Subject: Walking robot for valve work at a closed power station

Hello,

We equip sites for remote work, and one customer runs a power station that people may no longer enter after an accident. They need an untethered humanoid robot that walks in, turns valves by hand and walks out. We want two within the year, at about €600,000 each.

The building was made for people. Doors are 900 mm wide and 2.1 m high in the clear, and stair treads are 300 mm deep. Some valve wheels stand 1.2 m above the floor and 500 mm behind a handrail, which the robot can't pass. Rims and levers are 25 to 65 mm thick. Each hand must carry 5 kg, and hold it at full reach for 30 seconds.

The robot has to work for an hour on a charge, in dry, dusty air of 0 to 35 °C. The customer's chargers and spares are for a drive supply of 72.6 V, so please keep to that. The hoist on site lifts 150 kg, and the robot must hang on it complete.

An operator needs a stop on the robot itself and another by radio, and both must cut the drive power. The operator must still be able to see and talk to the robot after a stop. It will fall during trials, so batteries and cameras need protection.

A small machine shop that does one-off work will build both robots. There is no money for moulds or casting patterns, and two fitters will do all the assembly and later repairs. Please keep the number of different spares low.

Could you send us a layout, with a list of what you expect to meet and what has to be tested?

Regards,
Project lead, remote systems

## Design

**What the building asks of the body**

The handrail sets the arms. A wheel at 1.2 m lies 290 mm below a shoulder at 1,490 mm. I take 322 mm to the elbow, 274 to the wrist, 40 between the two wrist axes and 216 to the grip, which is 852 mm in all. Level with the wheel that leaves √(852² − 290²) = 801 mm.

The stair treads limit the foot to less than 300 mm, so I make it 260 by 155. Its tip is 150 mm ahead of the ankle. With 127 kg as design mass, the whole weight on one tip asks 127 × 9.81 × 0.15 = 187 N m of the ankle.

The knee is the hard case. Thigh and shank are 380 mm each. On one leg, with the thigh 45° off plumb, the knee sees 1,246 N × 0.27 m, or about 335 N m. In a crouch on both legs it sees half of that, for minutes on end.

**Which way the knees bend**

The three motor batteries are heavy and need to come out easily, so I hang them at the front of the pelvis. A thigh that rises forward runs into their box at roughly 45°. I therefore let the knees point backward, and the robot can also stand close to the rail. The chest carries the control batteries, and a backpack holds the computer, most motor drivers and the radiator.

**One motor for all main axes**

Few spares means one motor: 200 W, 30 mm across, 20.5 mN m/A. There are 39 of them on 33 axes: six in each leg, eight in each arm, three in the waist and two in the neck. Each drives a belt and then a strain wave reducer.

A reducer alone would be simpler. But the shoulder needs about 93 N m at full reach: 5 kg × 9.81 × 0.852 m = 42, and a 13 kg arm with its centre at 0.4 m adds 51. Through 160:1 at 70 % efficiency that is 40 A. A 3:1 belt brings it to 13.5 A.

At hip pitch and knee the overall ratio is 360:1. One motor would need 95 A for the 492 N m peak, so I use two at 48 A each. In air they could hold 6 A each, or 62 N m, which is too little for the 168 N m crouch. In water they hold 19 A and give 196 N m. So these eight motors get water jackets, and the other 31 stay in air.

| Axis | Lasting, N m | Peak, N m | Teeth jump at, N m |
|---|---|---|---|
| Hip pitch, knee | 196 | 492 | 1,000 |
| Waist roll, pitch | 99 | 574 | 1,000 |
| Hip roll | 49 | 394 | 450 |
| Ankle pitch | 41 | 200 | 220 |
| Arms | 41 | 147 | 220 |

Larger reducers would last longer, but mass and joint width count at every axis. These gears wear, because the peaks exceed the catalogue's repeated ones: their life must be worked out before release, and sizes raised where needed. At hip yaw only the bearing grows: it has size 20 gearing in the bearing of a size 32, because a whole leg hangs on it.

**Frames without castings**

At two robots a year there is nothing to spread a pattern or mould over. The main frame is milled 7075, mostly on 10 mm drive plates. Lighter frames are 6061, guards are 5052 sheet, and belt covers and hoods are printed PA12.

I would like each thigh in one block, but its front wall is 119 mm deep between the side plates, and no cutter reaches down it. The wall becomes a bent 8 mm sheet, with both edges milled parallel afterwards and dowelled to plate and cheek. The hip cross is C45 steel with walls of about 8 mm, and 13 mm at the roll drive.

The waist bridge stays solid. The pitch drive twists it with 574 N m between its cheek and the yaw output. On a section of 90 by 12 mm that is 574,000 / (0.305 × 90 × 12²) = 145 MPa, about half of what 7075 bears in shear. Screw holes and fatigue must still be worked out.

Purpose-made arm joints might save some grams. I choose two units instead, a hinge and a twisting unit, with one coupling face of four M6 on a 38 mm circle. Eleven equal forks then serve both arms and the head, and nine equal twisting units serve arms, neck and ankle roll. In a hinge the reducer holds one side and a 6904 bearing in a cheek the other, so the fork is closed.

**The hand**

Two pairs of fingers close toward each other and press a bar on a padded block. They stand 6 mm to either side and pass each other. A 10.6 N m servo gives about 100 N at a tip 103 mm from its axis, but only 20 N for long. A 5 kg load weighs 49 N, so it can't hang on one pair's tips for long. For carrying, each palm therefore has a fixed hook on one edge, which spares the servos. With the hand hanging down, a strap or handle up to 25 mm wide lies behind its 16 mm lip. The hook stays 47 mm behind the pad, clear of a gripped bar.

**Power, heat and the stop**

Twenty-two iron phosphate cells in series make 72.6 V. Three packs of 2.5 Ah hold 545 Wh. Separate 13.2 V packs feed computer, radio and head sensors, so these stay alive when a contactor cuts the 33 axes. The finger servos run on the same packs and would stay live too, with 100 N at a tip, so a relay in the backpack cuts them. The stop button on the chest and the radio receiver both sit in the coil circuit of contactor and relay.

The radiator sheds about 20 W/K. I expect 400 W in the water while walking crouched, which is 20 K over the air. All eight jacketed motors at 19 A give some 600 W and 30 K, so the water reaches 65 °C on the hottest day. The drivers' heat still has to be added.

**Cables**

Looms run outside the arms, where a fitter can change them, and between the side plates in the legs. An arm's loom thins from 17 to 12 mm as leads branch off, and hangs in loops at the joints. Hoses with a 4 mm bore follow the legs.

**Putting it together and taking it apart**

Each drive is built on its plate, where bearings can still be pressed on with the shaft backed. The waist goes on the pelvis, then hips, thighs, shanks and feet, and each fork is closed by its cheek. Batteries, chest and cage follow. Each arm is built on a collar plate on the bench and held by four M6 from the front and two M4 from above, so it comes off without a driver stack being moved. The back's drivers, the backpack and the head come last. The battery box hangs in slots while its four bolts are out.

**Check against the brief**

- Doors of 900 by 2,100 mm: met. Standing straight it is 1,904 mm high, and 1,938 with the head tilted back. With arms hanging it is about 700 mm wide over the wrist looms.
- Reach past the rail: met. The shoulder is 8 mm ahead of the waist axis and the battery box 220, so 801 + 8 − 220 = 589 mm remain for the 500 asked.
- Stairs: the foot fits the tread; climbing is to be tested.
- 5 kg at full reach for 30 s: to be tested. 93 N m is under the 147 peak but over the lasting 41, so the windings' heat capacity decides. The hook bears only under a hanging hand, so here the fingers hold the 49 N, which is also more than the 20 N that one pair's tips give for long. Both temperature rises have to be calculated first.
- Rims and levers of 25 to 65 mm: the hand is laid out for 20 to 75; grip to be tested. The wheels' torque isn't in the brief and must be asked of you.
- 150 kg hoist: the mass is met at the design value of 127 kg. My estimate from the single pieces is nearer 135, so it must be weighed. Hanging by the two handles on the top plate is to be tested.
- One hour: to be tested. It allows an average of 545 W from the motor packs. Crouched, 400 W of that heats the water and 145 W remain for all else, so the budget must be worked out, and the packs enlarged if it fails.
- 0 to 35 °C and dust: to be tested, with the radiator clogging as the risk.
- 72.6 V: met, 22 × 3.3 V.
- Both stops: met for the 33 axes and the fingers, while camera and radio stay on. The fingers' relay is checked at every start: with the stop pressed, no servo may answer. If it welds shut during work, the fingers stay live after a stop, and only the next start shows it. That stays open until a second relay follows it in series. Missed if the contactor welds shut, because the axes' cut rests on it alone. The precharge relay can bridge the contactor, so its coil must join the stop circuit too. A second contactor in series must back the first, both checked at every start. Its place and the way of its leads have still to be worked out: between the chest's ribs 74 mm are free, and two cans in a row need 80. With no brakes the robot collapses after a stop, and what the fingers hold may drop. Against the collapse, nobody may be within its fall unless the hoist or a stand already bears its weight; settling on the stand and rising from it are to be tested.
- Falls: cage, head hoops, guards and a 3 mm battery box are there; to be tested. The outer control packs have only 2.5 mm printed covers beside them and need metal guards.
- €600,000: not costed. One motor type, repeated arm units and the absence of moulds serve it.
- Two within the year: not shown. Prices, delivery times and the two fitters' hours are needed first.

Three weak spots remain. Standing on one leg asks about 125 N m at the hip roll (1,246 N × 0.1 m), two and a half times its lasting torque, and 335 at a bent knee that holds 196 for long, so the controller watches the windings. The ankle has only 13 N m in hand at 127 kg, and almost none at 135. With 5 kg in each hand it needs 145 × 9.81 × 0.15 = 213 N m, so the controller keeps the foot's load within 120 mm of the ankle, or 171 N m. And the neck, wrist and right waist looms bend to about three diameters at the ends of travel, so their flexing life must be tested, and they need regular inspection.

The model that follows still lacks the second contactor, the second finger relay, the precharge coil's place in the stop circuit and the metal guards for the outer control packs. Please don't release it for building until all four are drawn in.

design.py (build123d, millimetres) builds the pieces and their assembly, and ends with product, the parts list, where each made piece names the folder of its shop programs. Its other words: bodies: what moves as one, the first standing still; joins: how the copies of a body hold; joints: a tree, each at 0 in the pose drawn; couples: gears, screws, belts and cables; cables: drawn only; order: each copy with the way it comes from, and how far; show: about six seconds of the product at work; yearly: how many are made in a year; spec: the ratings, loads, sizes and flows of such a product; drives: what moves each axis; tools: tool points with their payload; balances: it walks, flies, swims or balances. Part 1 of 5:

FILE: design.py
import math
from collections import namedtuple
from contextlib import contextmanager
from functools import cache

from build123d import *

# x is the robot's right, y the way its chest faces; the knees point to -y.

# Skeleton
HIP_X, HIP_DROP, THIGH, SHANK, CROSS_OFFSET, ANKLE_HEIGHT = 100, 10, 380, 380, 40, 106
WAIST_RISE, SHOULDER_RISE, NECK_RISE, CROWN = 266, 308, 186, 228
WAIST_OFFSET = 24  # roll axis under the pitch axis
SHOULDER_X, UPPER_ARM, FOREARM = 217, 322, 274

# Stance, in degrees from straight: (left, right)
STANCE = {
    "hip yaw": (0, 0), "hip roll": (11, 10), "hip pitch": (-45, -45), "knee": (99, 80), "ankle pitch": (-54, -35), "ankle roll": (-11, -10),
    "collar yaw": (8, -14), "shoulder pitch": (-30, -20), "shoulder roll": (4, -26), "upper arm twist": (20, 26), "elbow": (106, 106),
    "forearm twist": (90, -90), "wrist roll": (0, 0), "wrist pitch": (-35, 0), "fingers": (7, 7), "thumb": (7, 7),
    "waist roll": 0, "waist pitch": 1, "waist yaw": -8, "neck yaw": 22, "neck pitch": -25,
}
RANGE = {
    "hip yaw": (-58.8, 62.9), "hip roll": (-41.5, 30), "hip pitch": (-121.4, 45), "knee": (0, 158.9), "ankle pitch": (-79.4, 84.4), "ankle roll": (-60, 60),
    "collar yaw": (-17.6, 81.4), "shoulder pitch": (-180, 180), "shoulder roll": (-180, 0), "upper arm twist": (-180, 180), "elbow": (-60, 125.5),
    "forearm twist": (-180, 180), "wrist roll": (-89, 87), "wrist pitch": (-59, 80), "fingers": (-24, 60), "thumb": (-24, 60),
    "waist roll": (-8, 8), "waist pitch": (0, 32), "waist yaw": (-60.5, 60.5), "neck yaw": (-32, 30), "neck pitch": (-39, 32),
}

# Screws: clearance hole, head, key and pitch by thread (ISO 273, ISO 4762), button heads (ISO 7380)
CLEAR = {2.5: 2.9, 3: 3.4, 4: 4.5, 5: 5.5, 6: 6.6, 8: 9}
HEAD = {2.5: 4.5, 3: 5.5, 4: 7, 5: 8.5, 6: 10, 8: 13}
KEY = {2.5: 2, 3: 2.5, 4: 3, 5: 4, 6: 5, 8: 6}
PITCH = {2.5: 0.45, 3: 0.5, 4: 0.7, 5: 0.8, 6: 1, 8: 1.25}
BUTTON = {3: (5.7, 1.65, 2), 4: (7.6, 2.2, 2.5)}
WASHER = {3: (7, 0.5), 5: (10, 1)}  # ISO 7089
LEAD_IN, SUNK, GLUE_GAP, PRESS = 0.5, 4.5, 0.04, 0.02
DOWEL, DOWEL_HOLE = (5, 12), 8  # hardened pins take the shear where a cheek meets its base
FOIL = 0.15  # diamond-coated friction foil under every flange that carries a joint's torque

# Short cup strain wave units. The length is taken over both foils
# Their teeth jump at 220, 450 and 1000 N m. The drives' peaks lie under that, but over the catalogue's repeated peaks: the gears are wearing parts, for the sake of size and mass
# 20H has the gearing of a 20 in the bearing of a 32, because a whole leg hangs on it: it bears 310 N m of tilt in use and 1150 at rest
Reducer = namedtuple("Reducer", "od length teeth_d spline pilot pcd screw grip flange out_pcd out_screw out_count grams")
REDUCERS = {
    20: Reducer(70, 27, 50.8, 5, 56, 62, 4, 17, 50, 38, 6, 4, 560),
    "20H": Reducer(110, 32, 50.8, 6, 88, 99, 6, 22, 82, 62, 8, 6, 1650),
    25: Reducer(85, 32, 63.5, 6, 68, 75, 5, 22, 62, 48, 6, 6, 1000),
    32: Reducer(110, 38, 81.3, 8, 88, 99, 6, 26, 82, 62, 8, 6, 2000),
}
SPLINE_ANGLES = (45, 90, 135, 225, 270, 315)  # none under the belt
PILOT_D, PILOT_H, SPLINE_PILOT_H = 20, 3, 1.5
SPIGOT = PILOT_D - 0.02
PLATE, RECESS, SEAL_CORD = 10, 2.7, 1.5  # every drive stands on a plate of this thickness
ENCODER_H, ENCODER_GAP, READ_HEAD = 3.3, 0.7, 28  # the read head spans so many degrees each way, between two of the reducer's screws
ENCODER_SEAT, HEAD_POCKET, HEAD_SCREW, HEAD_SUNK = 1, 2, 3.75, 2.6  # the ring's shoulder, the read head's pocket, and its screw from the rim
INPUT_D, INPUT_FLAT, INPUT_PLUG, INPUT_END, INPUT_TIGHT = 8, 1, 8, 19.5, 0.006  # bearing seats k5
INPUT_BEARING, INPUT_LIP, INPUT_COLLAR = (8, 22, 7), 19, (11, 2)  # 608, tight on the shaft and bonded in the plate, which locates the shaft
NOSE_BEARING, NOSE_Z = (5, 13, 4), -21  # 695 in the output flange: the wave generator lies between the two and carries no belt pull
IDLE_BEARING, IDLE_GAP = (20, 37, 9), 1  # 6904
PIN_BORE, PIN_GRIP, PIN_COLLAR, PIN_SHANK, PIN_SEAT = 14, 8, 24, 20.04, 20.01

# 200 W four-pole motor with its encoder
MOTOR_D, MOTOR_L, MOTOR_ENCODER, MOTOR_PILOT, MOTOR_PCD, MOTOR_SHAFT, MOTOR_SHAFT_L, MOTOR_FLAT = 30, 64, 12, 16, 25, 5, 19.5, 0.5
MOTOR_HOLE, MOTOR_SEAT, TWIN = 18.5, 5.5, 36  # hole that passes the pulley, metal under the washers, distance between twin motors
MOTOR_SLIDE = 4.5  # its M3 screws float in wide holes, so that the belt is set by sliding the motor
MOTOR_BEARING = (5, 16, 5)  # 625: twin motors and the hip roll's are fixed by their pilots, and each shaft runs in this right under its pulley
TORQUE_CONSTANT, AIR_AMPS, WATER_AMPS, EFFICIENCY = 0.0205, 6, 19, 0.7  # N m an ampere; lasting current on an aluminium plate and in a water jacket; belt and reducer together

# Belts of 3 mm pitch: teeth of the belt, of the motor's pulley and of the driven one, width, motors, and the cover's radii at reducer and motor
# They gear down as far as the motors' speed allows (14,000 to 21,000 of 25,000 rpm at a joint's top speed), because a winding's heat falls with the square of the ratio
Belt = namedtuple("Belt", "teeth driving driven width motors hub nose")
BELTS = {"hinge": Belt(92, 15, 45, 6, 1, 25.5, 17), "twist": Belt(66, 15, 45, 6, 1, None, None), "roll": Belt(111, 20, 72, 9, 1, 38.5, 16),
         "hip": Belt(144, 20, 72, 9, 2, 42, 17), "knee": Belt(120, 20, 72, 9, 2, 42, 17), "waist": Belt(125, 20, 72, 9, 2, 42, 17)}
BELT_PITCH, BELT_BACK, PITCH_LINE, TOOTH_DEPTH, BELT_RISE, PULLEY_WEB, PULLEY_HUB = 3, 1.2, 0.4, 1.2, 2, 2.5, 14
FIXED_SPAN = {"roll": 91, "hip": 123, "knee": 85, "waist": 93}
TENSIONER, TENSIONER_HUB, ECCENTRIC = (16, 10), 10, 1  # a roller on an eccentric hub for each fixed motor sets the belt, and wraps it round seven teeth or more
TENSIONER_BACK = {1: 38, 2: 19}  # from a single motor and from twins
COVER_WALL, COVER_ROOM, ROLLER_ROOM, COVER_POSTS, POST_ASIDE = 1.6, 4.4, 1.5, (20, 35), 4

# Hinge unit and twisting unit of the arms and neck
HALF, BLOCK_HALF, BLOCK_FOOT, BLOCK_WALL, BLOCK_SIDE, BLOCK_CORNER = 29, 25, 40, 8, 5, 5.5
FORK, FORK_THROAT, FORK_EYE, IDLE_EYE, FORK_SLOT = 124, 81, 38, 26, 16
GUARD_ROWS, GUARD_PITCH, GUARD_INBOARD = (88, 116), 18, 15  # threads for guards, on the cheek and on both sides of the base
FORK_SCREWS, FORK_DOWELS = [(x, y) for x in GUARD_ROWS for y in (-20, 20)], [(102, -20), (102, 20)]
CHEEK_WAIST = (60, 33, 20)  # the hollows let the next link swing past the cheek
FORK_SIDE_HOLES = [(x, GUARD_INBOARD + z) for x in GUARD_ROWS for z in (-GUARD_PITCH / 2, GUARD_PITCH / 2)]
CAP_HOLES = [(35, -8), (35, 8)]
COUPLING_WALL = 9
TWIST_H, TWIST_POCKET, TWIST_NOSE = 37, 10.5, 21
TWIST_ROOM = (23.4, 9.5, 17.5)  # radii round the driven pulley, the motor's pulley and its screws
BELT_WINDOW, TWIST_DOWELS = (31, 55), (66, 2, 67.5)  # on both sides, to guide the belt on and to try its tension; pitch circle, count and angle
NOSE_STEP = (4, 3)  # lets the ankle's pitch motor pass
MOUNT_R, MOUNT_EAR, MOUNT_EARS = 27, (14, 8), (4, 26)  # motor mount of hip and waist yaw: radius, width and height of an ear, its place from the motor
MOUNT_WINDOW = (16, 44)
TWIST = TWIST_H + PLATE + REDUCERS[20].length
FORK_PLATE = HALF + REDUCERS[20].length
COLLAR_X = SHOULDER_X - 2 * BLOCK_FOOT - TWIST
FOREARM_TUBE, FOREARM_D = FOREARM - BLOCK_FOOT - TWIST - FORK, 56
WRIST_BORE, WRIST_CHAMFER = 30, 6

# Arm guards, hand
GUARD_T, GUARD_BACK, GUARD_OUT, GUARD_FRONT, GUARD_IN, SHEET_RADIUS = 2, 40, 74, 38, 34, 3
UPPER_GUARD, LOWER_GUARD, LOWER_GUARD_TIP = (-170, -42), (62, 148), 30
CAP_R, CAP_END, CAP_H = 38, 41, 22
CAP_WALL = 12  # it leaves 2 between the hollow and the screws' counterbores
WRIST_SENSOR, PALM, PALM_T = (60, 22), (56, 168), 10
PALM_HOOK = (58, 66, 12, 15)  # from the palm's middle to the lip and to its end, half the width, and the lip's rise over the palm's back
SERVO, SERVO_NOSE, HORN, HORN_PCD = (33.5, 44, 58.5), 13.75, (26, 3), 22
FINGER_Z, FINGER_T, FINGER_HUB, KNUCKLE, FINGER_TIE = 70, 9.5, 15, (48, 0), 10
FINGER_SHIFT = 6  # the two pairs stand so far to either side, and pass each other when they shut
FINGER_BEND, FINGER_TIP, FINGER_END, PAD, PAD_FROM = (74, -39.5, 10), (92, -45.5, 4), 6, (3, 8), -24  # at 0 the pads on the tips lie parallel, 35 apart
PALM_BLOCK, PALM_PAD, SERVO_TOP_HOLES = (36, 88, 8), (34, 62, 6), [(y, -32) for y in (-7, 7)]  # the fingers press a bar of 20 to 75 on this
SERVO_HOLES = [(y, z) for y in (-10, 10) for z in (-32, 0)]

# Driver stack for two motors, and the water jacket of twin motors
BOARD, BOARD_T, BOARD_HOLES = (85, 61), 1.6, [(x, y) for x in (-38.5, 38.5) for y in (-26.5, 26.5)]
FOOT_H, SPACER_H, SPACER_WALL, SPACER_SILL = 4, 14, 1.4, 3.5
COLD_H, COLD_CORE, COLD_WIDTH, PORT, CHANNEL_END = 16, 11, 40, 9, -10
SUPPLY_Y, PHASE_Y, BUS_Y, SENSOR_Y = -13.5, 4, 3, -12  # plugs on the boards' open edge
LINK_AT, LINK_MOUTH, SMALL_PLUG = (27, 19), 3, 1.5  # a ribbon joins the two boards inside the spacer
POWER_PLUG_Z, CONTROL_PLUG_Z = FOOT_H + BOARD_T + SPACER_H - 4.5, FOOT_H - SMALL_PLUG
BARB, BARB_D, BARB_L, BARB_BORE, BARB_HEX = (5, 12), 4.6, 8, 3, (7, 4)  # height and reach of a hose elbow's barb; every barb takes a 4 mm bore
GAP_PAD = (50, 22, 1.5)  # 2 thick, and drawn as the transistors squeeze it on the cold plate
JACKET_R, JACKET_ROOM, JACKET_L, JACKET_FLOOR, JACKET_LID, JACKET_WAIST, JACKET_PORTS = 21.5, 18.5, 56, 4, 6, 48.5, [(-12, 0), (12, 0)]
BAFFLE, PRINT_GAP, JACKET_LAP = (12, 10), 0.25, 4
BOND_LINE = 0.2  # flexible epoxy seals jacket and lid, and a swing of 60 K strains it by a tenth; the coolant, water and glycol with a rust inhibitor, wets the motors' cases

# Legs: x runs down the limb, y toward the knee's front, z inboard
LEG_OUTPUT, LEG_IDLE, LEG_WALL, LIP = 14, -66, 8, 1.5
THIGH_PLATE = LEG_OUTPUT + REDUCERS[32].length
THIGH_TOP, KNEE_CAP, KNEE_LIP, KNEE_CAP_R = (136, 52), (290, 118), (352, 62), 20  # corners of the front wall
THIGH_HEEL, THIGH_HOLLOW, THIGH_POSTS = (60, -60, 18), (262, -68, -60), ((186, -24), (232, -9))
THIGH_EYE, THIGH_DISC, HIP_BELT_ANGLE, KNEE_BELT_ANGLE = 32, 58, -8, 155
THIGH_STACKS, THIGH_SCREWS, KNEE_GUARD_ROWS, KNEE_GUARD_HALF, POST_D = (34, 98), (15, 48, 88, 138), (24, 66), 44, 12
RECESS_DEPTH, THIGH_DOWELS, SHANK_DOWELS = 6, (31, 56), (88, 232)
STACK_SHIFT = 12  # a thigh's drivers stand off centre, to give their plugs room
SHANK_HEAD, SHANK_FRONT, SHANK_BACK, SHANK_WALL, SHANK_RIB, SHANK_INNER = 42, 50, -28, (50, 266), ((230, -20), (250, -20)), 40
ANKLE_BELT_ANGLE, SHANK_STACK, SHANK_SCREWS = 172, (172, -8), (66, 110, 156, 190, 256)
HATCH, HATCH_SEAT, HATCH_HOLES = (58, 146, -20, 27), 4, [(66, 4), (138, 4)]
SHIN, SHIN_FRONT, SHIN_FACET, SHIN_TAB, SHIN_HOLES = (70, 270), 78, 24, (150, 258, -24), [(166, 8), (240, 8)]
ANKLE_FLANGE, ANKLE_NOSE, ANKLE_WALL, ANKLE_BACK, ANKLE_CLOCK = 22, 68, 7, 17, 7
ANKLE_IDLE, ANKLE_REAR = SHANK_INNER - IDLE_GAP, ANKLE_FLANGE + TWIST
FOOT, FOOT_SHIFT, SOLE_T, FOOT_T, FOOT_RIB, FOOT_SENSOR, FOOT_PCD = (155, 260), 20, 6, 12, 6, (80, 24), 56
BAR_HALF, BAR_T, BAR_SCREWS, BAR_DOWELS = 32, 12, (-14, 14), (-26, 26)
BAR_TOP = SOLE_T + FOOT_T + FOOT_SENSOR[1] + BAR_T - ANKLE_HEIGHT
HIP_HALF, HIP_EAR, HIP_CROSS_HALF, HIP_WALL, HIP_DISC = 72, 13, 42, 8, 46
HIP_CORNER, HIP_RUN_OUT = 9.5, 10  # the cross's inside corners; the bores on its roll axis run on past them
YOKE, YOKE_HALF, YOKE_HUB, YOKE_CLOCK = (80, 120), 30, 44, 30
YOKE_SCREWS, YOKE_DOWELS = [(x, y) for x in (87, 113) for y in (-23, 23)], [(100, -23), (100, 23)]
YOKE_PLATE = HIP_HALF + REDUCERS[25].length

# Pelvis and waist, from the hips' roll axes
PELVIS_Z = YOKE[1] + REDUCERS["20H"].length
WAIST_HALF, WAIST_WALL, WAIST_FOOT, WAIST_FOOT_HALF, WAIST_SCREWS, WAIST_CROSS_END, BRIDGE_T = 56, 10, 80, 45, (-36, -12, 12, 36), 44, 12
WAIST_DOWELS = (-24, 24)
WAIST_PLATE = WAIST_HALF + REDUCERS[32].length
MOTOR_PACK, PACK_X, PACK_FOAM = (72, 72, 212), (-72.5, 0, 72.5), 4  # 22 cells 26650 in three columns, with 4 mm foam above, below and in front
BOX_Y, BOX_HALF, BOX_DEPTH, SHELL = 176, 109, 73, 2.5
BOX_T, BOX_RADIUS, BOX_RIM, BOX_EAR = 3, 4, 13, (114, -28)  # its sheet guards the packs in a forward fall; the rim's height, and the end and bottom of the ears along the pelvis plate
BOX_BOLTS, BOX_HANGERS, BOX_SLOT = (124, 200), (154, 178), (5, 8)  # M6 that carry it; the hood's M4, on which it hangs by bayonet slots of this width and travel
BOX_PADS, LEAD_NOTCH = (-50, -170), (24, 28)  # heights of the front foam strips; width and depth of the notch for each pack's plug
HIP_STACK_X, HIP_STACK_Y, HOOD_H, HOOD_BACK, HOOD_SKIRT, IMU = 46, 167, 66, 133, (142, 186), (44, 38, 16)
LEG_FUSES_AT = (19, -14)  # under the pelvis plate

# Chest and backpack, from the waist's pitch axis
FLOOR_Z = WAIST_FOOT + BRIDGE_T + REDUCERS[32].length
DECK_Z = FLOOR_Z + PLATE
CHEST_HALF, CHEST_FRONT, CHEST_CORNER, CHEST_TOP, FRONT_T = 140, 156, (112, 105), 228, 10
BACK_HALF, BACK_Y, TOP_T = 125, -FORK - PLATE, 8
TOP_Z = SHOULDER_RISE + NECK_RISE - BLOCK_FOOT - TWIST
BACK_SCREWS, TOP_SCREWS, FRONT_SCREWS = (-106, -52, 0, 52, 106), (-100, -34, 34, 100), (-90, -30, 30, 90)
CONTROL_PACK, CONTROL_X, CONTROL_Y, PACK_EAR = (49, 220, 82), (-113.5, -63.5, 63.5, 113.5), (-11, 125.5), 101  # four 15 Ah cells
STACK_X, STACK_Z, RACK_GAP, RACK_T, RACK_POSTS, RACK_HALF = 50, (212, 276, 340), 64, 8, [(0, z) for z in (188, 244, 308)], 94
PACK_REAR, PACK_FACET, PACK_LOW, PACK_BOTTOM, PACK_T, PACK_SCREWS, PACK_VENTS = -272, 26, 178, 60, 2, (200, 340), range(260, 330, 22)
COMPUTER, COMPUTER_AT = (114, 110, 30), (-62, -194)  # its sockets look along x
FINGER_RELAY, FINGER_RELAY_AT = (30, 50, 20), (102, -200)  # under the drivers' hoses
FUSE_BLOCK, CONTROL_FUSES_AT = (36, 84, 26), (120, -60)  # every fuse block hangs with its cover down, and free room under it
RACK_FUSES, RACK_FUSES_AT = (36, 100, 26), [(x, -200) for x in (-100, 100)]  # beside the radiator, inside the skirt
CONTACTOR, CONTACTOR_EARS, CONTACTOR_Y, RELAY, RECEIVER, RELAY_Z, MODULE_H = (40, 58), 48, 58, (30, 50, 26), (30, 50, 16), 208, 27
RADIATOR, FAN, FAN_HOLES, COOLER_Y, COOLER_GAP, PUMP = (150, 120, 26), (120, 25), 105, -202, 15, (56, 46, 150)  # about 45 l/s of air and 20 W/K; walking crouched puts 400 W into the water
AIR_WINDOW = (-2, 44, 78, 56, 44)  # in the floor over the radiator: its left edge, the two steps of its right edge, and their half lengths
SKIRT_VENTS = (80, 91, 102)  # round radiator
ROUTER, ROUTER_Y, AERIAL_X, AERIAL, AERIAL_RISE, TOP_HOOD_H = (140, 56, 22), -228, 50, 205, 40, 28
HANDLE, HANDLE_AT, CAGE_BAR, CAGE_Z = (12, 90, 42, 24), (86, -70), (16, 170, 44, 30), (160, 212)  # rod, span, rise, bend radius
PANEL, PANEL_T, STOP_AT, SWITCH_AT, INLET_AT, RACK_SPACER = (42, 298), 3, (-20, 280), (24, 280), (14, 253), (10, 7)  # a palm on the stop button clears the cage
FRONT_TOP, CAGE_SUNK = 244, 5
CAGE_POST, CAGE_POST_X = (8, 6), (-45, 45)  # uprights between the two bars: rod, and depth of their bonded seats
CAGE_POST_L = CAGE_Z[1] - CAGE_Z[0] - CAGE_BAR[0] + 2 * CAGE_POST[1] - 1
RIB_X, RIB_T, RIB_BEAM, RIB_NOSE, RIB_POST, RIB_ARCH = 33, 8, 236, (98, 224), (-80, 346), (-84, -22, 180)  # two ribs tie back plate, floor and front plate together
RIB_FEET, RIB_BACK, LID_Y, LID_SCREWS = (-114, -94, 62, 86), (160, 215, 275, 332), -32, (50, 130)
CHARGE_GUARD, CHARGE_GUARD_Y, LID_PASS = (30, 2 * RIB_X + 14, 16), 80, 12  # it lies across both ribs, and its lead goes down through the lid
COLLAR_T, COLLAR_OUTLINE = 8, ((38, 282), (98, 233), (114, 233), (114, 366), (38, 366))  # each arm stands on a plate of its own
COLLAR_SCREWS, COLLAR_DOWELS, COLLAR_Y = ((46, 357), (106, 357), (106, 260), (106, 242)), ((72, 357), (104, 278)), COLLAR_T + FOIL
LOOM_NOTCH, TRIM = (-180, 222, 330), (2, 5)  # open to the front, so that the backpack comes off over the arms' looms

# Looms, and the threads for their P-clips
# A loom grows thinner as its leads branch off: 8, 5 and 3 leads of 5 mm in an arm; six supplies, bus and sensor lead in a leg
# It hangs in a free loop at hip yaw, elbow and wrist, and lies in one loose turn round the forearm: each is long enough for both ends of the range
# The loops over shoulder and thigh, about 600 and 410 long, flex on 3.5 diameters or more
ARM_LOOM, LEG_LOOM, WAIST_LOOM, NECK_LOOM, CLIP_T, CLIP_W, CLIP_LEG = (17, 14, 12), (14, 10), 17, 10, 1.2, 10, 8
HIP_CLIP, YOKE_CLIP, THIGH_CLIP, SHANK_CLIP = (102, 78), (-52, 104), (140, 1.5), (166, -8)
YOKE_CLIP_RISE = 20  # the loom leaves the yoke upward, into its loop over the thigh
PELVIS_CLIP, FLOOR_CLIP, BACK_CLIP, NECK_CLIP, HEAD_CLIP = (44, 0), (48, -104), 286, (-2, 345), (54, -62)

# Head, from the neck's pitch axis
HEAD_DECK, HEAD_HALF, HEAD_Y = (42, 50), 80, (-112, 132)
HOOP_Y, HOOP_W, HOOP_T, HOOP_FACET, HOOP_RADIUS = (34, 112), 36, 3, 40, 4
CAMERA, SCANNER_Z, SCANNER = (130, (-4, 126), 54), 160, (60, 60, 86)
SKULL, SKULL_HALF, SKULL_Z, HEAD_STACK_Y = (-124, -8), 64, (4, 150), -62
SKULL_BROW, SKULL_VENT, SKULL_VENT_PITCH = (20, 40), (92, 7), 18  # the slanted face at the top of its back, and the two slots in it


# ---------------------------------------------------------------- features that many pieces share

UP, DOWN = (Align.CENTER, Align.CENTER, Align.MIN), (Align.CENTER, Align.CENTER, Align.MAX)
X, Y, Z = Vector(1, 0, 0), Vector(0, 1, 0), Vector(0, 0, 1)


def on(origin, out, along=None):
    """The plane of a face that looks along out. Its own x is X, or Y on a face that looks along X."""
    return Plane(origin, x_dir=along or (Y if abs(out.X) > 0.9 else X), z_dir=out)


def polar(radius, angle, centre=(0, 0)):
    return centre[0] + radius * math.cos(math.radians(angle)), centre[1] + radius * math.sin(math.radians(angle))


def ring(pcd, count, start=0):
    return [polar(pcd / 2, start + 360 * k / count) for k in range(count)]


def grid(xs, ys):
    return [(x, y) for x in xs for y in ys]


def moved(points, dx, dy):
    return [(x + dx, y + dy) for x, y in points]


def tangents(circles):
    """For each circle (x, y, r), taken anticlockwise, the angle from its centre at which a band round them all leaves it."""
    return [math.degrees(math.atan2(b[1] - a[1], b[0] - a[0]) - math.acos((a[2] - b[2]) / math.dist(a[:2], b[:2]))) for a, b in zip(circles, circles[1:] + circles[:1])]


def around(*circles):
    """A face bounded by arcs of the circles (x, y, r) and their tangents. A negative r is a hollow corner, 0 a sharp one."""
    ways, edges = tangents(circles), []
    for k, (x, y, r) in enumerate(circles):
        after = circles[(k + 1) % len(circles)]
        sweep = math.copysign((ways[k] - ways[k - 1]) * math.copysign(1, r) % 360, r)
        if r:
            edges.append(Edge.make_three_point_arc(*(polar(r, ways[k] - sweep * f, (x, y)) for f in (1, 0.5, 0))))
        edges.append(Edge.make_line(polar(r, ways[k], (x, y)), polar(after[2], ways[k], after)))
    return Face(Wire(edges))


def rounded(*corners):
    """A polygon, taken anticlockwise, whose corners (x, y, r) are rounded."""
    circles = []
    for a, (x, y, r), b in zip(corners[-1:] + corners[:-1], corners, corners[1:] + corners[:1]):
        back, ahead = Vector(a[0] - x, a[1] - y).normalized(), Vector(b[0] - x, b[1] - y).normalized()
        centre = Vector(x, y) + (back + ahead) * (r / abs(back.cross(ahead).Z))
        circles.append((centre.X, centre.Y, math.copysign(r, ahead.cross(back).Z)))
    return around(*circles)


def oblong(x0, x1, y0, y1, r=0):
    return rounded((x0, y0, r), (x1, y0, r), (x1, y1, r), (x0, y1, r))


def pad(sketch, z0, z1, plane=Plane.XY, mode=Mode.ADD):
    """Extrudes a sketch from z0 to z1 over its plane."""
    extrude(plane.offset(z0) * sketch, amount=z1 - z0, dir=plane.z_dir, mode=mode)


def pocket(sketch, z0, z1, plane=Plane.XY):
    pad(sketch, z0, z1, plane, Mode.SUBTRACT)


def block(x0, x1, y0, y1, z0, z1, mode=Mode.ADD):
    with Locations((x0, y0, z0)):
        Box(x1 - x0, y1 - y0, z1 - z0, align=Align.MIN, mode=mode)


def posts(plane, points, d, height):
    with Locations(plane), Locations(*points):
        Cylinder(d / 2, height, align=UP)


def holes(plane, points, d, depth, lead_in=0):
    """Holes down from a face."""
    with Locations(plane), Locations(*points):
        Cylinder(d / 2, depth, align=DOWN, mode=Mode.SUBTRACT)
        if lead_in:
            Cone(d / 2, d / 2 + lead_in, lead_in, align=DOWN, mode=Mode.SUBTRACT)


def screw_holes(plane, points, thread, depth, sunk=0):
    """Clearance holes, counterbored by sunk."""
    holes(plane, points, CLEAR[thread], depth)
    if sunk:
        holes(plane, points, HEAD[thread] + 1, sunk)


def tapped_holes(plane, points, thread, depth):
    """Blind threads, drilled three pitches deeper."""
    holes(plane, points, thread, depth + 3 * PITCH[thread])


def dowel_holes(plane, points, tight, through=PLATE):
    """Reamed: tight in the base, a slip fit right through the cheek."""
    holes(plane, points, DOWEL[0] + (-PRESS if tight else PRESS), DOWEL_HOLE if tight else through)


def turned(*profile):
    """Revolves a closed profile of (diameter, z) about Z."""
    revolve(Plane.XZ * Face(Wire.make_polygon([(d / 2, z) for d, z in profile])), Axis.Z)


def tube(outside, inside, z0, z1):
    turned((inside, z0), (outside, z0), (outside, z1), (inside, z1))


def flatted(d, flat):
    """The section of a shaft with a flat."""
    return Face(Wire.make_circle(d / 2)) - oblong(d / 2 - flat, d, -d, d)


def behind(plane, depth):
    """The far face of a wall."""
    return Plane(plane.origin - plane.z_dir * depth, x_dir=plane.x_dir, z_dir=-plane.z_dir)


def mirrored(part, plane):
    with BuildPart() as other:
        add(part.mirror(plane))
    return other.part


def spline_holes(size):
    return [polar(REDUCERS[size].pcd / 2, a) for a in SPLINE_ANGLES]


def output_holes(size):
    r = REDUCERS[size]
    return ring(r.out_pcd, r.out_count, 180 / r.out_count)


COUPLING_THREADS = ring(REDUCERS[20].out_pcd, 4)
CENTRE = [(0, 0)]


def pitch_radius(teeth):
    return teeth * BELT_PITCH / (2 * math.pi)


def belt_circles(kind, free, grow=0.0):
    """free: how far a sliding motor stands from the reducer, or a tensioner from the belt's middle line."""
    b = BELTS[kind]
    driven, small = (0, 0, pitch_radius(b.driven) + grow), pitch_radius(b.driving) + grow
    if kind not in FIXED_SPAN:
        return driven, (free, 0, small)
    x, back, roller = FIXED_SPAN[kind], TENSIONER_BACK[b.motors], grow - TENSIONER[0] / 2 - BELT_BACK + PITCH_LINE
    if b.motors == 1:
        return driven, (x - back, -free, roller), (x, 0, small)
    return driven, (x - back, -free, roller), (x, -TWIN / 2, small), (x, TWIN / 2, small), (x - back, free, roller)


@cache
def taut(kind):
    """Where the motor or the tensioners stand with a stock belt."""
    free, rate = (20, -BELTS[kind].motors) if kind in FIXED_SPAN else (90, 2)
    for _ in range(16):
        free += (BELTS[kind].teeth * BELT_PITCH - around(*belt_circles(kind, free)).outer_wire().length) / rate
    return round(free, 2)


def span(kind):
    """From the reducer's axis to the motors."""
    return FIXED_SPAN.get(kind) or taut(kind)


def motor_spots(kind):
    return [c[:2] for c in belt_circles(kind, taut(kind))[1:] if c[2] > 0]


def tensioner_spots(kind):
    return [c[:2] for c in belt_circles(kind, taut(kind)) if c[2] < 0]


def motor_holes(spots):
    return [polar(MOTOR_PCD / 2, 90 * k, spot) for spot in spots for k in range(4)]


def cover_holes(kind):
    """Between the belt's two runs; a lone tensioner pushes one of them toward the middle."""
    return [(span(kind) - back, POST_ASIDE * (len(tensioner_spots(kind)) == 1)) for back in COVER_POSTS]


def reducer_seat(plane, size, tapped=True):
    """A drive's plate: the plane lies on the reducer's side and looks toward the belt."""
    r, inside = REDUCERS[size], behind(plane, 0)
    holes(inside, CENTRE, r.pilot, RECESS, LEAD_IN)
    holes(inside.offset(-RECESS), CENTRE, INPUT_BEARING[1] + GLUE_GAP, PLATE - 1 - RECESS, LEAD_IN)
    holes(inside, CENTRE, INPUT_LIP, PLATE)
    holes(inside, spline_holes(size), r.screw if tapped else CLEAR[r.screw], PLATE)


def motor_seat(plane, spots):
    """The plane is the motor's face and looks along its shaft."""
    holes(behind(plane, 0), spots, MOTOR_HOLE, PLATE)
    holes(plane.offset(PLATE), motor_holes(spots), MOTOR_SLIDE, PLATE)
    holes(plane.offset(PLATE), motor_holes(spots), MOTOR_SLIDE + WASHER[3][0] - 3, PLATE - MOTOR_SEAT)


def fixed_seat(plane, kind):
    """One bore takes a motor's pilot and the bearing on its shaft."""
    holes(behind(plane, 0), motor_spots(kind), MOTOR_BEARING[1] + GLUE_GAP, PLATE, LEAD_IN)
    screw_holes(plane.offset(PLATE), motor_holes(motor_spots(kind)), 3, PLATE, PLATE - MOTOR_SEAT)
    holes(plane.offset(PLATE), [(x - ECCENTRIC, y) for x, y in tensioner_spots(kind)], 4, PLATE)


def drive_seat(plane, size, kind):
    """Seats for a reducer, its motors on the same side, and the belt cover."""
    reducer_seat(plane, size)
    if kind in FIXED_SPAN:
        fixed_seat(plane, kind)
    else:
        motor_seat(plane, motor_spots(kind))
    holes(plane.offset(PLATE), cover_holes(kind), 3, PLATE)


def output_seat(plane, size, wall, access):
    """The face that goes on a reducer's output; screws and key come through access of metal behind it."""
    thread = REDUCERS[size].out_screw
    holes(plane, CENTRE, PILOT_D, wall, LEAD_IN)
    screw_holes(behind(plane, access), output_holes(size), thread, access, access - wall)


def coupling_face(plane, access):
    """The common face of all arm units: it goes on an output, or takes a twisting unit."""
    output_seat(plane, 20, COUPLING_WALL, access)
    tapped_holes(plane, COUPLING_THREADS, 6, 10)


def pin_seat(plane, depth=PIN_GRIP):
    holes(plane, CENTRE, IDLE_BEARING[0], depth, LEAD_IN)


def idle_seat(plane):
    """The plane is the cheek's inner face. With no shoulder, the bearing finds its place as the fork is closed, and is bonded there."""
    holes(plane, CENTRE, IDLE_BEARING[1] + GLUE_GAP, PLATE, LEAD_IN)


# ---------------------------------------------------------------- bought parts of the drives

def make_cap_screw(d, length):
    with BuildPart() as screw:
        turned((0, -length), (0.8 * d, -length), (d, 0.1 * d - length), (d, 0), (HEAD[d], 0), (HEAD[d], 0.9 * d), (0.9 * HEAD[d], d), (0, d))
        with BuildSketch(Plane.XY.offset(d)):
            RegularPolygon(KEY[d] / 2, 6, major_radius=False)
        extrude(amount=-0.55 * d, mode=Mode.SUBTRACT)
    return screw.part


def make_washer_screw(d, length):
    """The origin lies under its captive washer."""
    with BuildPart() as screw:
        add(Pos(0, 0, WASHER[d][1]) * make_cap_screw(d, length))
        posts(Plane.XY, CENTRE, *WASHER[d])
    return screw.part


def make_dowel():
    d, half = DOWEL[0], DOWEL[1] / 2
    with BuildPart() as pin:
        turned((0, -half), (d - 1, -half), (d, LEAD_IN - half), (d, half - LEAD_IN), (d - 1, half), (0, half))
    return pin.part


def make_foil(size, output):
    r = REDUCERS[size]
    with BuildPart() as foil:
        if output:
            tube(r.flange - 2 * ENCODER_SEAT, PILOT_D + 1, 0, FOIL)
            screw_holes(Plane.XY.offset(FOIL), output_holes(size), r.out_screw, FOIL)
        else:
            tube(r.od, r.pilot + 0.5, 0, FOIL)
            screw_holes(Plane.XY.offset(FOIL), spline_holes(size), r.screw, FOIL)
            if size == 20:
                holes(Plane.XY.offset(FOIL), ring(*TWIST_DOWELS), DOWEL[0] + 0.5, FOIL)
    return foil.part


def make_button_screw(d, length):
    head, height, key = BUTTON[d]
    with BuildPart() as screw:
        turned((0, -length), (0.8 * d, -length), (d, 0.1 * d - length), (d, 0), (head, 0), (head, 0.15 * height), (0.9 * head, 0.4 * height), (0.45 * head, height), (0, height))
        with BuildSketch(Plane.XY.offset(height)):
            RegularPolygon(key / 2, 6, major_radius=False)
        extrude(amount=-0.6 * height, mode=Mode.SUBTRACT)
    return screw.part


def make_circular_spline(size):
    r = REDUCERS[size]
    with BuildPart() as spline:
        turned((r.teeth_d + 0.1, -r.spline), (r.od, -r.spline), (r.od, -FOIL), (r.pilot - PRESS, -FOIL), (r.pilot - PRESS, SPLINE_PILOT_H), (r.teeth_d + 0.1, SPLINE_PILOT_H))
        holes(Plane.XY, spline_holes(size), CLEAR[r.screw], r.spline)
    return spline.part


def make_flexspline(size):
    r = REDUCERS[size]
    d, low = r.teeth_d - 0.3, -r.length / 2
    with BuildPart() as cup:
        turned((PILOT_D, low), (0.6 * d, low), (0.6 * d, low + 0.4), (d, low + 0.4), (d, 0), (d - 1.4, 0), (d - 1.4, low + 1), (0.6 * d, low + 1), (0.6 * d, low + 3), (PILOT_D, low + 3))
    return cup.part


def make_wave_generator(size):
    r = REDUCERS[size]
    d = r.teeth_d - 2
    with BuildPart() as plug:
        turned((0, -INPUT_PLUG), (16, -INPUT_PLUG), (16, -4), (0.7 * d, -4), (0.7 * d, -r.spline), (d, -r.spline), (d, 0), (0.92 * d, 0), (0.92 * d, -1.5), (0.8 * d, -1.5), (0.8 * d, 0), (0, 0))
        pocket(flatted(INPUT_D, INPUT_FLAT), -INPUT_PLUG, 0)
    return plug.part


def head_arc(size, z0, z1, play=0.0, mode=Mode.ADD):
    r = REDUCERS[size]
    section = oblong(r.flange / 2 + 2 - play, r.od / 2 + play, z0, z1)
    revolve(Rot(0, 0, -READ_HEAD - 2 * play) * (Plane.XZ * section), Axis.Z, 2 * READ_HEAD + 4 * play, mode=mode)


def head_screw(size):
    return [(REDUCERS[size].od / 2 - HEAD_SCREW, 0)]


def make_output_bearing_outer(size):
    r = REDUCERS[size]
    race, end = -0.68 * r.length, ENCODER_H + ENCODER_GAP - r.length
    with BuildPart() as outer:
        turned((r.teeth_d + 2, -r.spline), (r.od, -r.spline), (r.od, end), (r.flange + 0.1, end), (r.flange + 0.1, race - 3), (r.flange + 4, race), (r.flange + 0.1, race + 3),
               (r.flange + 0.1, -r.length / 2), (r.teeth_d + 2, -r.length / 2))
        holes(on((0, 0, end), -Z), spline_holes(size), CLEAR[r.screw], -end)
        for a in SPLINE_ANGLES:
            pocket(around((*polar(r.pcd / 2, a), HEAD[r.screw] / 2 + 0.3), (*polar(r.od, a), HEAD[r.screw] / 2 + 0.3)), end, -r.grip)
        head_arc(size, end, end + HEAD_POCKET, 0.02, Mode.SUBTRACT)
        holes(on((0, 0, end + HEAD_POCKET), -Z), head_screw(size), 2.5, 5)
    return outer.part


def make_output_bearing_inner(size):
    r = REDUCERS[size]
    race, seat = -0.68 * r.length, r.flange - 2 * ENCODER_SEAT
    with BuildPart() as inner:
        turned((0, -r.length / 2), (r.flange, -r.length / 2), (r.flange, race + 3), (r.flange - 4, race), (r.flange, race - 3), (r.flange, ENCODER_H - r.length), (seat, ENCODER_H - r.length),
               (seat, FOIL - r.length), (SPIGOT, FOIL - r.length), (SPIGOT, -r.length - PILOT_H + LEAD_IN), (SPIGOT - 2 * LEAD_IN, -r.length - PILOT_H), (0, -r.length - PILOT_H))
        holes(on((0, 0, -r.length - PILOT_H), -Z), CENTRE, NOSE_BEARING[1] + GLUE_GAP, r.length, LEAD_IN)
        holes(on((0, 0, -r.length), -Z), output_holes(size), r.out_screw, r.length / 2 - 1)
    return inner.part


def make_read_head(size):
    """z = 0 is the unit's output face. The pocket sets its gap to the ring."""
    with BuildPart() as head:
        head_arc(size, ENCODER_GAP, ENCODER_GAP + ENCODER_H + HEAD_POCKET)
        screw_holes(on((0, 0, ENCODER_GAP), -Z), head_screw(size), 2.5, ENCODER_H + HEAD_POCKET, HEAD_SUNK)
    return head.part


def make_encoder_ring(size):
    """The heads of the reducer's screws pass it."""
    r = REDUCERS[size]
    with BuildPart() as rotor:
        tube(r.flange + 3, r.flange - 2 * ENCODER_SEAT + GLUE_GAP, ENCODER_GAP, ENCODER_H)
    return rotor.part


def make_o_ring(size):
    with BuildPart() as seal:
        Torus((REDUCERS[size].pilot - 4 + SEAL_CORD) / 2, SEAL_CORD / 2)
    return seal.part


def make_bearing_ring(sizes, outer):
    bore, outside, width = sizes
    wall = (outside - bore) / 3
    with BuildPart() as race:
        tube(*((outside, bore + wall + 0.1) if outer else (bore + wall, bore)), 0, width)
    return race.part


def make_motor():
    # The shaft runs through the encoder, and its rear end lies open for the anvil of a press
    with BuildPart() as case:
        turned((MOTOR_SHAFT + 0.1, 1.5), (MOTOR_PILOT, 1.5), (MOTOR_PILOT, 0), (MOTOR_D, 0), (MOTOR_D, -MOTOR_L), (MOTOR_D - 4, -MOTOR_L), (MOTOR_D - 4, -MOTOR_L - MOTOR_ENCODER),
               (MOTOR_SHAFT + 0.1, -MOTOR_L - MOTOR_ENCODER), (MOTOR_SHAFT + 0.1, 6 - MOTOR_L), (15, 6 - MOTOR_L), (15, -8), (MOTOR_SHAFT + 0.1, -8))
        holes(Plane.XY, motor_holes(CENTRE), 3, 5.5)
    return case.part


def make_motor_rotor():
    rear = 1 - MOTOR_L - MOTOR_ENCODER
    with BuildPart() as rotor:
        turned((0, rear), (MOTOR_SHAFT, rear), (MOTOR_SHAFT, 6.1 - MOTOR_L), (14, 6.1 - MOTOR_L), (14, -8.1), (MOTOR_SHAFT, -8.1), (MOTOR_SHAFT, MOTOR_SHAFT_L), (0, MOTOR_SHAFT_L))
        block(MOTOR_SHAFT / 2 - MOTOR_FLAT, MOTOR_SHAFT, -MOTOR_SHAFT, MOTOR_SHAFT, PLATE + 1, MOTOR_SHAFT_L, Mode.SUBTRACT)
    return rotor.part


def make_pulley(teeth, width, driven):
    """The driven pulley has flanges, a web and a hub; the motor's has none, so that the belt slips over it. Both have a flat in the bore."""
    tip = pitch_radius(teeth) - PITCH_LINE
    with BuildPart() as pulley:
        pad(Face(Wire.make_polygon([polar(r, 360 * (k + f) / teeth) for k in range(teeth) for r, f in ((tip - TOOTH_DEPTH, 0), (tip, 0.3), (tip, 0.7))])), 0, width + 2)
        if driven:
            for z in (0, width + 1.2):
                posts(Plane.XY.offset(z), CENTRE, 2 * tip + 3, 0.8)
            pocket(Face(Wire.make_circle(tip - TOOTH_DEPTH - PULLEY_WEB), [Wire.make_circle(PULLEY_HUB / 2)]), PULLEY_WEB, width + 2)
            posts(Plane.XY.offset(-INPUT_COLLAR[1]), CENTRE, *INPUT_COLLAR)
            pocket(flatted(INPUT_D, INPUT_FLAT), -INPUT_COLLAR[1], width + 2)
        else:
            pocket(flatted(MOTOR_SHAFT + GLUE_GAP, MOTOR_FLAT), 0, width + 2)
    return pulley.part


def make_belt(kind):
    with BuildPart() as belt:  # its teeth, which lie in the pulleys' grooves, are left off
        pad(around(*belt_circles(kind, taut(kind), BELT_BACK - PITCH_LINE)), 0, BELTS[kind].width)
        pocket(around(*belt_circles(kind, taut(kind), -PITCH_LINE)), 0, BELTS[kind].width)
    return belt.part


TENSIONER_H = BELT_RISE + TENSIONER[1]


def make_tensioner(roller):
    """The hub turns about its screw, which then clamps it."""
    with BuildPart() as part:
        if roller:
            tube(TENSIONER[0], TENSIONER_HUB + 0.1, BELT_RISE - 0.5, TENSIONER_H - 0.5)
        else:
            posts(Plane.XY, CENTRE, TENSIONER_HUB, TENSIONER_H)
            holes(Plane.XY.offset(TENSIONER_H), [(-ECCENTRIC, 0)], 4.1, TENSIONER_H)
    return part.part


def make_p_clip(d):
    """The screw stands at the origin, and the loom runs along y."""
    # The band's two legs are drawn as one
    x, r = -CLIP_LEG - d / 2, d / 2 + CLIP_T
    with BuildPart() as band:
        pad(Face(Wire.make_circle(r)).moved(Pos(x, r)) + oblong(x, CLIP_W / 2, 0, 2 * CLIP_T), -CLIP_W / 2, CLIP_W / 2, Plane.XZ)
        holes(on((x, CLIP_W / 2, r), Y), CENTRE, d, CLIP_W)
        screw_holes(Plane.XY.offset(2 * CLIP_T), CENTRE, 4, 2 * CLIP_T)
    return band.part


# ---------------------------------------------------------------- made parts of the drives

def input_profiles():
    """From each end to the collar. The seats of both bearings are tight; the wave generator's Oldham hub and the pulley slide on."""
    d, end, (collar, height), tip = INPUT_D - GLUE_GAP, INPUT_END, INPUT_COLLAR, NOSE_Z - NOSE_BEARING[2]
    seat, nose, top = INPUT_D + INPUT_TIGHT, NOSE_BEARING[0] + INPUT_TIGHT, height + INPUT_BEARING[2]
    return ([(d - 2 * LEAD_IN, end), (d, end - LEAD_IN), (d, top), (seat, top), (seat, height), (collar, height)],
            [(nose - 2 * LEAD_IN, tip), (nose, tip + LEAD_IN), (nose, NOSE_Z), (d - 2 * LEAD_IN, NOSE_Z), (d, NOSE_Z + LEAD_IN), (d, 0), (collar, 0)])


def make_input_shaft():
    (outer, inner), d = input_profiles(), INPUT_D - GLUE_GAP
    with BuildPart() as shaft:
        turned((0, inner[0][1]), *inner, *outer[::-1], (0, INPUT_END))
        for z0, z1 in ((NOSE_Z, 0), (INPUT_COLLAR[1] + INPUT_BEARING[2], INPUT_END)):
            block(d / 2 - INPUT_FLAT, d, -d, d, z0, z1, Mode.SUBTRACT)
    return shaft.part


def make_idle_pin():
    end = IDLE_GAP + IDLE_BEARING[2]
    with BuildPart() as pin:
        turned((PIN_BORE, -PIN_GRIP), (PIN_SHANK - 2 * LEAD_IN, -PIN_GRIP), (PIN_SHANK, LEAD_IN - PIN_GRIP), (PIN_SHANK, 0), (PIN_COLLAR, 0), (PIN_COLLAR, IDLE_GAP), (PIN_SEAT, IDLE_GAP),
               (PIN_SEAT, end - LEAD_IN), (PIN_SEAT - 2 * LEAD_IN, end), (PIN_BORE, end))
    return pin.part


def cover_circles(kind, grow=0):
    """The teardrop of a belt cover."""
    b = BELTS[kind]
    return ((0, 0, b.hub + grow), *((x, y, b.nose + grow) for x, y in motor_spots(kind)))


def cover_height(kind):
    return BELTS[kind].width + COVER_ROOM + ROLLER_ROOM * (kind in FIXED_SPAN) + COVER_WALL


def make_belt_cover(kind):
    height = cover_height(kind)
    with BuildPart() as cover:
        pad(around(*cover_circles(kind)), 0, height)
        fillet(cover.edges().group_by(Axis.Z)[-1], 3)
        pocket(around(*cover_circles(kind, -COVER_WALL - 0.4)), 0, height - COVER_WALL)
        posts(Plane.XY, cover_holes(kind), 10, height - 1)
        screw_holes(Plane.XY.offset(height), cover_holes(kind), 3, height, height - 4)
    return cover.part


# ---------------------------------------------------------------- hinge unit and twisting unit: z is the axis, x runs to the fork's base

FORK_BASE = (FORK_THROAT, -BLOCK_HALF, 0), (FORK, -BLOCK_HALF, 0), (FORK, BLOCK_HALF, 0), (FORK_THROAT, BLOCK_HALF, 0)


def make_fork():
    low = -HALF - IDLE_GAP
    with BuildPart() as fork:
        pad(around((0, 0, FORK_EYE), *FORK_BASE), FORK_PLATE, FORK_PLATE + PLATE)
        block(FORK_THROAT, FORK, -BLOCK_HALF, BLOCK_HALF, low, FORK_PLATE)
        pocket(around((FORK_THROAT - FORK_SLOT, 0, FORK_SLOT), (span("hinge"), 0, FORK_SLOT)), low, FORK_PLATE)
        drive_seat(Plane.XY.offset(FORK_PLATE), 20, "hinge")
        coupling_face(on((FORK, 0, 0), X), FORK - FORK_THROAT)
        holes(on((FORK, 0, 0), X), CENTRE, PILOT_D, FORK - span("hinge"))
        tapped_holes(on((0, 0, low), -Z), FORK_SCREWS, 4, 7)
        dowel_holes(on((0, 0, low), -Z), FORK_DOWELS, tight=True)
        for side in (-1, 1):
            holes(on((0, side * BLOCK_HALF, 0), side * Y), [(x, -side * z) for x, z in FORK_SIDE_HOLES], 4, BLOCK_HALF - FORK_SLOT)
    return fork.part


CHEEK_HOLES = grid(GUARD_ROWS, (-GUARD_PITCH / 2, GUARD_PITCH / 2))


def make_fork_cheek():
    x, y, r = CHEEK_WAIST
    with BuildPart() as cheek:
        pad(around((0, 0, IDLE_EYE), (x, -y, -r), *FORK_BASE, (x, y, -r)), -PLATE, 0)
        idle_seat(Plane.XY)
        dowel_holes(Plane.XY, FORK_DOWELS, tight=False)
        screw_holes(on((0, 0, -PLATE), -Z), FORK_SCREWS, 4, PLATE, SUNK)
        holes(Plane.XY, CHEEK_HOLES + CAP_HOLES, 4, PLATE)
    return cheek.part

def make_centre_block():
    with BuildPart() as centre:
        block(-BLOCK_FOOT, BLOCK_HALF + 1, -BLOCK_HALF, BLOCK_HALF, -HALF, HALF)
        pocket(oblong(BLOCK_SIDE - BLOCK_HALF, BLOCK_HALF - BLOCK_SIDE, BLOCK_WALL - HALF, HALF - BLOCK_WALL, BLOCK_CORNER), COUPLING_WALL - BLOCK_FOOT, BLOCK_HALF + 1, Plane.YZ)
        output_seat(on((0, 0, HALF), Z), 20, BLOCK_WALL, 2 * HALF)
        pin_seat(on((0, 0, -HALF), -Z))
        foot = on((-BLOCK_FOOT, 0, 0), -X)
        holes(foot, CENTRE, PILOT_D, COUPLING_WALL, LEAD_IN)
        screw_holes(foot, output_holes(20), 6, COUPLING_WALL)
        tapped_holes(foot, COUPLING_THREADS, 6, 10)
    return centre.part


def twist_outline():
    return around((0, 0, FORK_EYE), (span("twist"), 0, TWIST_NOSE))


def make_twist_plate():
    with BuildPart() as plate:
        pad(twist_outline(), 0, PLATE)
        reducer_seat(Plane.XY, 20, tapped=False)
        dowel_holes(Plane.XY.offset(PLATE), ring(*TWIST_DOWELS), tight=False)
        holes(Plane.XY.offset(PLATE), motor_holes(motor_spots("twist")), MOTOR_SLIDE, PLATE)  # the key reaches the motor's screws through these
        nose = span("twist") + TWIST_NOSE
        block(nose - NOSE_STEP[0], nose, -TWIST_NOSE, TWIST_NOSE, 0, NOSE_STEP[1], Mode.SUBTRACT)
    return plate.part


MOTOR_RISE = TWIST_POCKET + PLATE


def belt_room(floor):
    """Over a belt, with the motor standing on top."""
    pocket(around((0, 0, TWIST_ROOM[0]), (span("twist"), 0, TWIST_ROOM[1])), floor, TWIST_POCKET)
    pocket(slot(BELT_WINDOW[0] + TWIST_ROOM[2] + 1, 0, span("twist"), 0, 2 * TWIST_ROOM[2]), floor, TWIST_POCKET)
    motor_seat(on((0, 0, MOTOR_RISE), -Z), motor_spots("twist"))


def make_twist_frame():
    top, end, under = TWIST_H - FOIL, TWIST_H + PILOT_H, on((0, 0, FOIL), -Z)
    with BuildPart() as frame:
        pad(twist_outline(), FOIL, MOTOR_RISE)
        pad(oblong(-BLOCK_HALF, BLOCK_HALF, -HALF, HALF, 8), MOTOR_RISE, top)
        turned((0, top), (SPIGOT, top), (SPIGOT, end - LEAD_IN), (SPIGOT - 2 * LEAD_IN, end), (0, end))
        belt_room(FOIL)
        block(*BELT_WINDOW, -FORK_EYE, FORK_EYE, FOIL, TWIST_POCKET, Mode.SUBTRACT)
        dowel_holes(under, [(x, -y) for x, y in ring(*TWIST_DOWELS)], tight=True)
        screw_holes(on((0, 0, 0), -Z), COUPLING_THREADS, 6, TWIST_H, TWIST_H - COUPLING_WALL)
        tapped_holes(under, spline_holes(20), 4, 9)
        holes(on((0, 0, 0), -Z), CENTRE, PILOT_D, TWIST_H - COUPLING_WALL)
    return frame.part


def mount_screws():
    return [(span("twist") + MOUNT_EARS[0], s * MOUNT_EARS[1]) for s in (-1, 1)]


def make_motor_mount():
    """It slides on its two screws to set the belt."""
    with BuildPart() as mount:
        pad(around((0, 0, MOUNT_R), (span("twist"), 0, TWIST_NOSE)), 0, MOTOR_RISE)
        left, right = ((*p, MOUNT_EAR[0] / 2) for p in mount_screws())
        pad(around((0, 0, MOUNT_R), left, (span("twist"), 0, TWIST_NOSE), right), 0, MOUNT_EAR[1])
        belt_room(0)
        block(*MOUNT_WINDOW, -FORK_EYE, FORK_EYE, 0, TWIST_POCKET, Mode.SUBTRACT)
        holes(Plane.XY.offset(MOUNT_EAR[1]), mount_screws(), CLEAR[6], MOUNT_EAR[1])
    return mount.part


def make_forearm_tube():
    top, end = FOREARM_TUBE - FOIL, FOREARM_TUBE + PILOT_H
    with BuildPart() as spacer:
        turned((PILOT_D + 2 * LEAD_IN, 0), (FOREARM_D - 2, 0), (FOREARM_D, 1), (FOREARM_D, top - 1), (FOREARM_D - 2, top), (SPIGOT, top), (SPIGOT, end - LEAD_IN), (SPIGOT - 2 * LEAD_IN, end),
               (PIN_BORE, end), (PIN_BORE, 4), (PILOT_D, 4), (PILOT_D, LEAD_IN))
        screw_holes(Plane.XY.offset(top), output_holes(20), 6, top)
    return spacer.part


def make_wrist_cross():
    """The roll axis is z; the pitch axis is y, further along -x."""
    near, far = BLOCK_HALF + 1, -CROSS_OFFSET - BLOCK_HALF - 1
    with BuildPart() as cross:
        pad(rounded((far, -HALF, WRIST_CHAMFER), (near, -HALF, WRIST_CHAMFER), (near, HALF, WRIST_CHAMFER), (far, HALF, WRIST_CHAMFER)), -HALF, HALF)
        holes(on((near, 0, 0), X), CENTRE, WRIST_BORE, near - far)
        for axis, x in ((Z, 0), (Y, -CROSS_OFFSET)):
            output_seat(on(X * x + axis * HALF, axis), 20, BLOCK_WALL, 2 * HALF)
            holes(on(X * x + axis * HALF, axis), CENTRE, PILOT_D, 2 * HALF)
            pin_seat(on(X * x - axis * HALF, -axis))
    return cross.part


# ---------------------------------------------------------------- bent sheet

def folded(line, thickness, radius=SHEET_RADIUS):
    """The section of a sheet whose outer face follows line, turning left at every bend."""
    ways = [(Vector(b) - Vector(a)).normalized() for a, b in zip(line, line[1:])]
    left = [Vector(-w.Y, w.X) for w in ways]
    inner = [Vector(p) + (m + n) * (thickness / (1 + m.dot(n))) for p, m, n in zip(line, left[:1] + left, left + left[-1:])]
    bends = [0, *[1] * (len(line) - 2), 0]
    return rounded(*((*p, b * (radius + thickness)) for p, b in zip(line, bends)), *((p.X, p.Y, b * radius) for p, b in zip(inner[::-1], bends)))


def slot(x0, y0, x1, y1, width):
    return around((x0, y0, width / 2), (x1, y1, width / 2))


def hoop(rod, width, rise, radius):
    """A rod bent to a U that stands on z = 0, tapped at both ends."""
    half = width / 2
    with BuildPart() as bar:
        with BuildLine(Plane.XZ) as path:
            FilletPolyline((-half, 0), (-half, rise), (half, rise), (half, 0), radius=radius)
        with BuildSketch(), Locations((-half, 0)):
            Circle(rod / 2)
        sweep(path=path.line)
        holes(on((0, 0, 0), -Z), [(-half, 0), (half, 0)], 5, 12)
    return bar.part


# ---------------------------------------------------------------- arm guards and hand

ARM_LINE = [(-GUARD_IN, -GUARD_BACK - GUARD_T), (GUARD_OUT + GUARD_T, -GUARD_BACK - GUARD_T), (GUARD_OUT + GUARD_T, GUARD_FRONT)]


def guard_holes(upper):
    """Across and along the back of an arm."""
    return [(x, -z) for z, x in CHEEK_HOLES] if upper else [(-x, z) for z, x in FORK_SIDE_HOLES]


def make_arm_plate(upper, side):
    low, high = UPPER_GUARD if upper else LOWER_GUARD
    outer = on((GUARD_OUT + GUARD_T, 0, 0), X)
    with BuildPart() as plate:
        pad(folded(ARM_LINE, GUARD_T), low, high)
        if upper:
            holes(outer, [(4, high - 30)], 20, GUARD_T)
        else:
            pad(rounded((-26, low, 0), (-20, LOWER_GUARD_TIP, 8), (26, LOWER_GUARD_TIP, 8), (GUARD_FRONT, low, 0)), -GUARD_T, 0, outer)
        pocket(slot(4, low + 16, 4, low + 60, 10), -GUARD_T, 0, outer)
        screw_holes(on((0, -GUARD_BACK - GUARD_T, 0), -Y), guard_holes(upper), 4, GUARD_T)
    return plate.part if side > 0 else mirrored(plate.part, Plane.YZ)


def make_arm_guard(upper):
    with BuildPart() as guard:
        pad(oblong(-GUARD_IN, GUARD_OUT - SHEET_RADIUS, *(UPPER_GUARD if upper else LOWER_GUARD), 6), 0, GUARD_T)
        screw_holes(Plane.XY.offset(GUARD_T), guard_holes(upper), 4, GUARD_T)
    return guard.part


def make_shoulder_cap():
    def section(inset):
        r, cut = CAP_R - inset, (CAP_R - inset) * 0.45
        return rounded((CAP_END - inset, -r, 3), (CAP_END - inset, r, 3), (-cut, r, 3), (-r, cut, 3), (-r, -cut, 3), (-cut, -r, 3))
    with BuildPart() as cap:
        pad(section(0), 0, CAP_H / 2)
        loft([Pos(0, 0, CAP_H / 2) * section(0), Pos(0, 0, CAP_H) * section(8)])
        pocket(section(CAP_WALL), 0, CAP_H - SHELL)
        screw_holes(Plane.XY.offset(CAP_H), CAP_HOLES, 4, CAP_H, CAP_H - 4)
    return cap.part


def make_force_sensor(sizes, top_holes, bottom_holes):
    d, height = sizes
    with BuildPart() as sensor:
        turned((0, 0), (d - 1, 0), (d, 0.5), (d, 0.3 * height), (d - 4, 0.3 * height), (d - 4, 0.4 * height), (d, 0.4 * height), (d, height - 0.5), (d - 1, height), (0, height))
        holes(Plane.XY.offset(height), top_holes, 6, 10)
        holes(on((0, 0, 0), -Z), bottom_holes, 6, 10)
    return sensor.part


HORN_HOLES = ring(HORN_PCD, 4, 45)


def servo_screws(pattern):
    return [(y + s * FINGER_SHIFT, s * (FINGER_Z + z)) for s in (-1, 1) for y, z in pattern]


def make_palm():
    """The hook on its edge carries a load while the hand hangs down."""
    w, h, r = PALM[0] / 2, PALM[1] / 2, WRIST_SENSOR[0] / 2
    seat, end, half, lip = PALM_HOOK
    with BuildPart() as palm:
        pad(rounded((-w, -h, 6), (w, -h, 6), (r, 0, r), (w, h, 6), (-w, h, 6), (-r, 0, r)), 0, PALM_T)
        pad(oblong(-half, half, 1, PALM_T - 1, 3), -seat - 4, 5 - r, Plane.YZ)
        pad(oblong(-half - 2, half + 2, -lip, PALM_T, 4), -end, -seat, Plane.YZ)
        screw_holes(Plane.XY.offset(PALM_T), COUPLING_THREADS, 6, PALM_T)
        screw_holes(on((0, 0, 0), -Z), [(x, -y) for x, y in servo_screws(SERVO_HOLES)], 2.5, PALM_T, 3.5)
        holes(Plane.XY.offset(PALM_T), CENTRE, 16, PALM_T)
    return palm.part


def servo_foot():
    return on((-SERVO[0] / 2, 0, 0), -X, -Y)


def servo_top():
    return on((SERVO[0] / 2, 0, 0), X)


def make_servo():
    """Its axis is y, and it stands on its -x face."""
    with BuildPart() as case:
        block(-SERVO[0] / 2, SERVO[0] / 2, -SERVO[1] / 2, SERVO[1] / 2, SERVO_NOSE - SERVO[2], SERVO_NOSE)
        chamfer(case.edges().filter_by(Axis.Y), 2)
        holes(on((0, SERVO[1] / 2, 0), Y), CENTRE, 8.1, SERVO[1])
        holes(servo_foot(), SERVO_HOLES, 2.5, 4.5)
        holes(servo_top(), SERVO_TOP_HOLES, 2.5, 4.5)
    return case.part
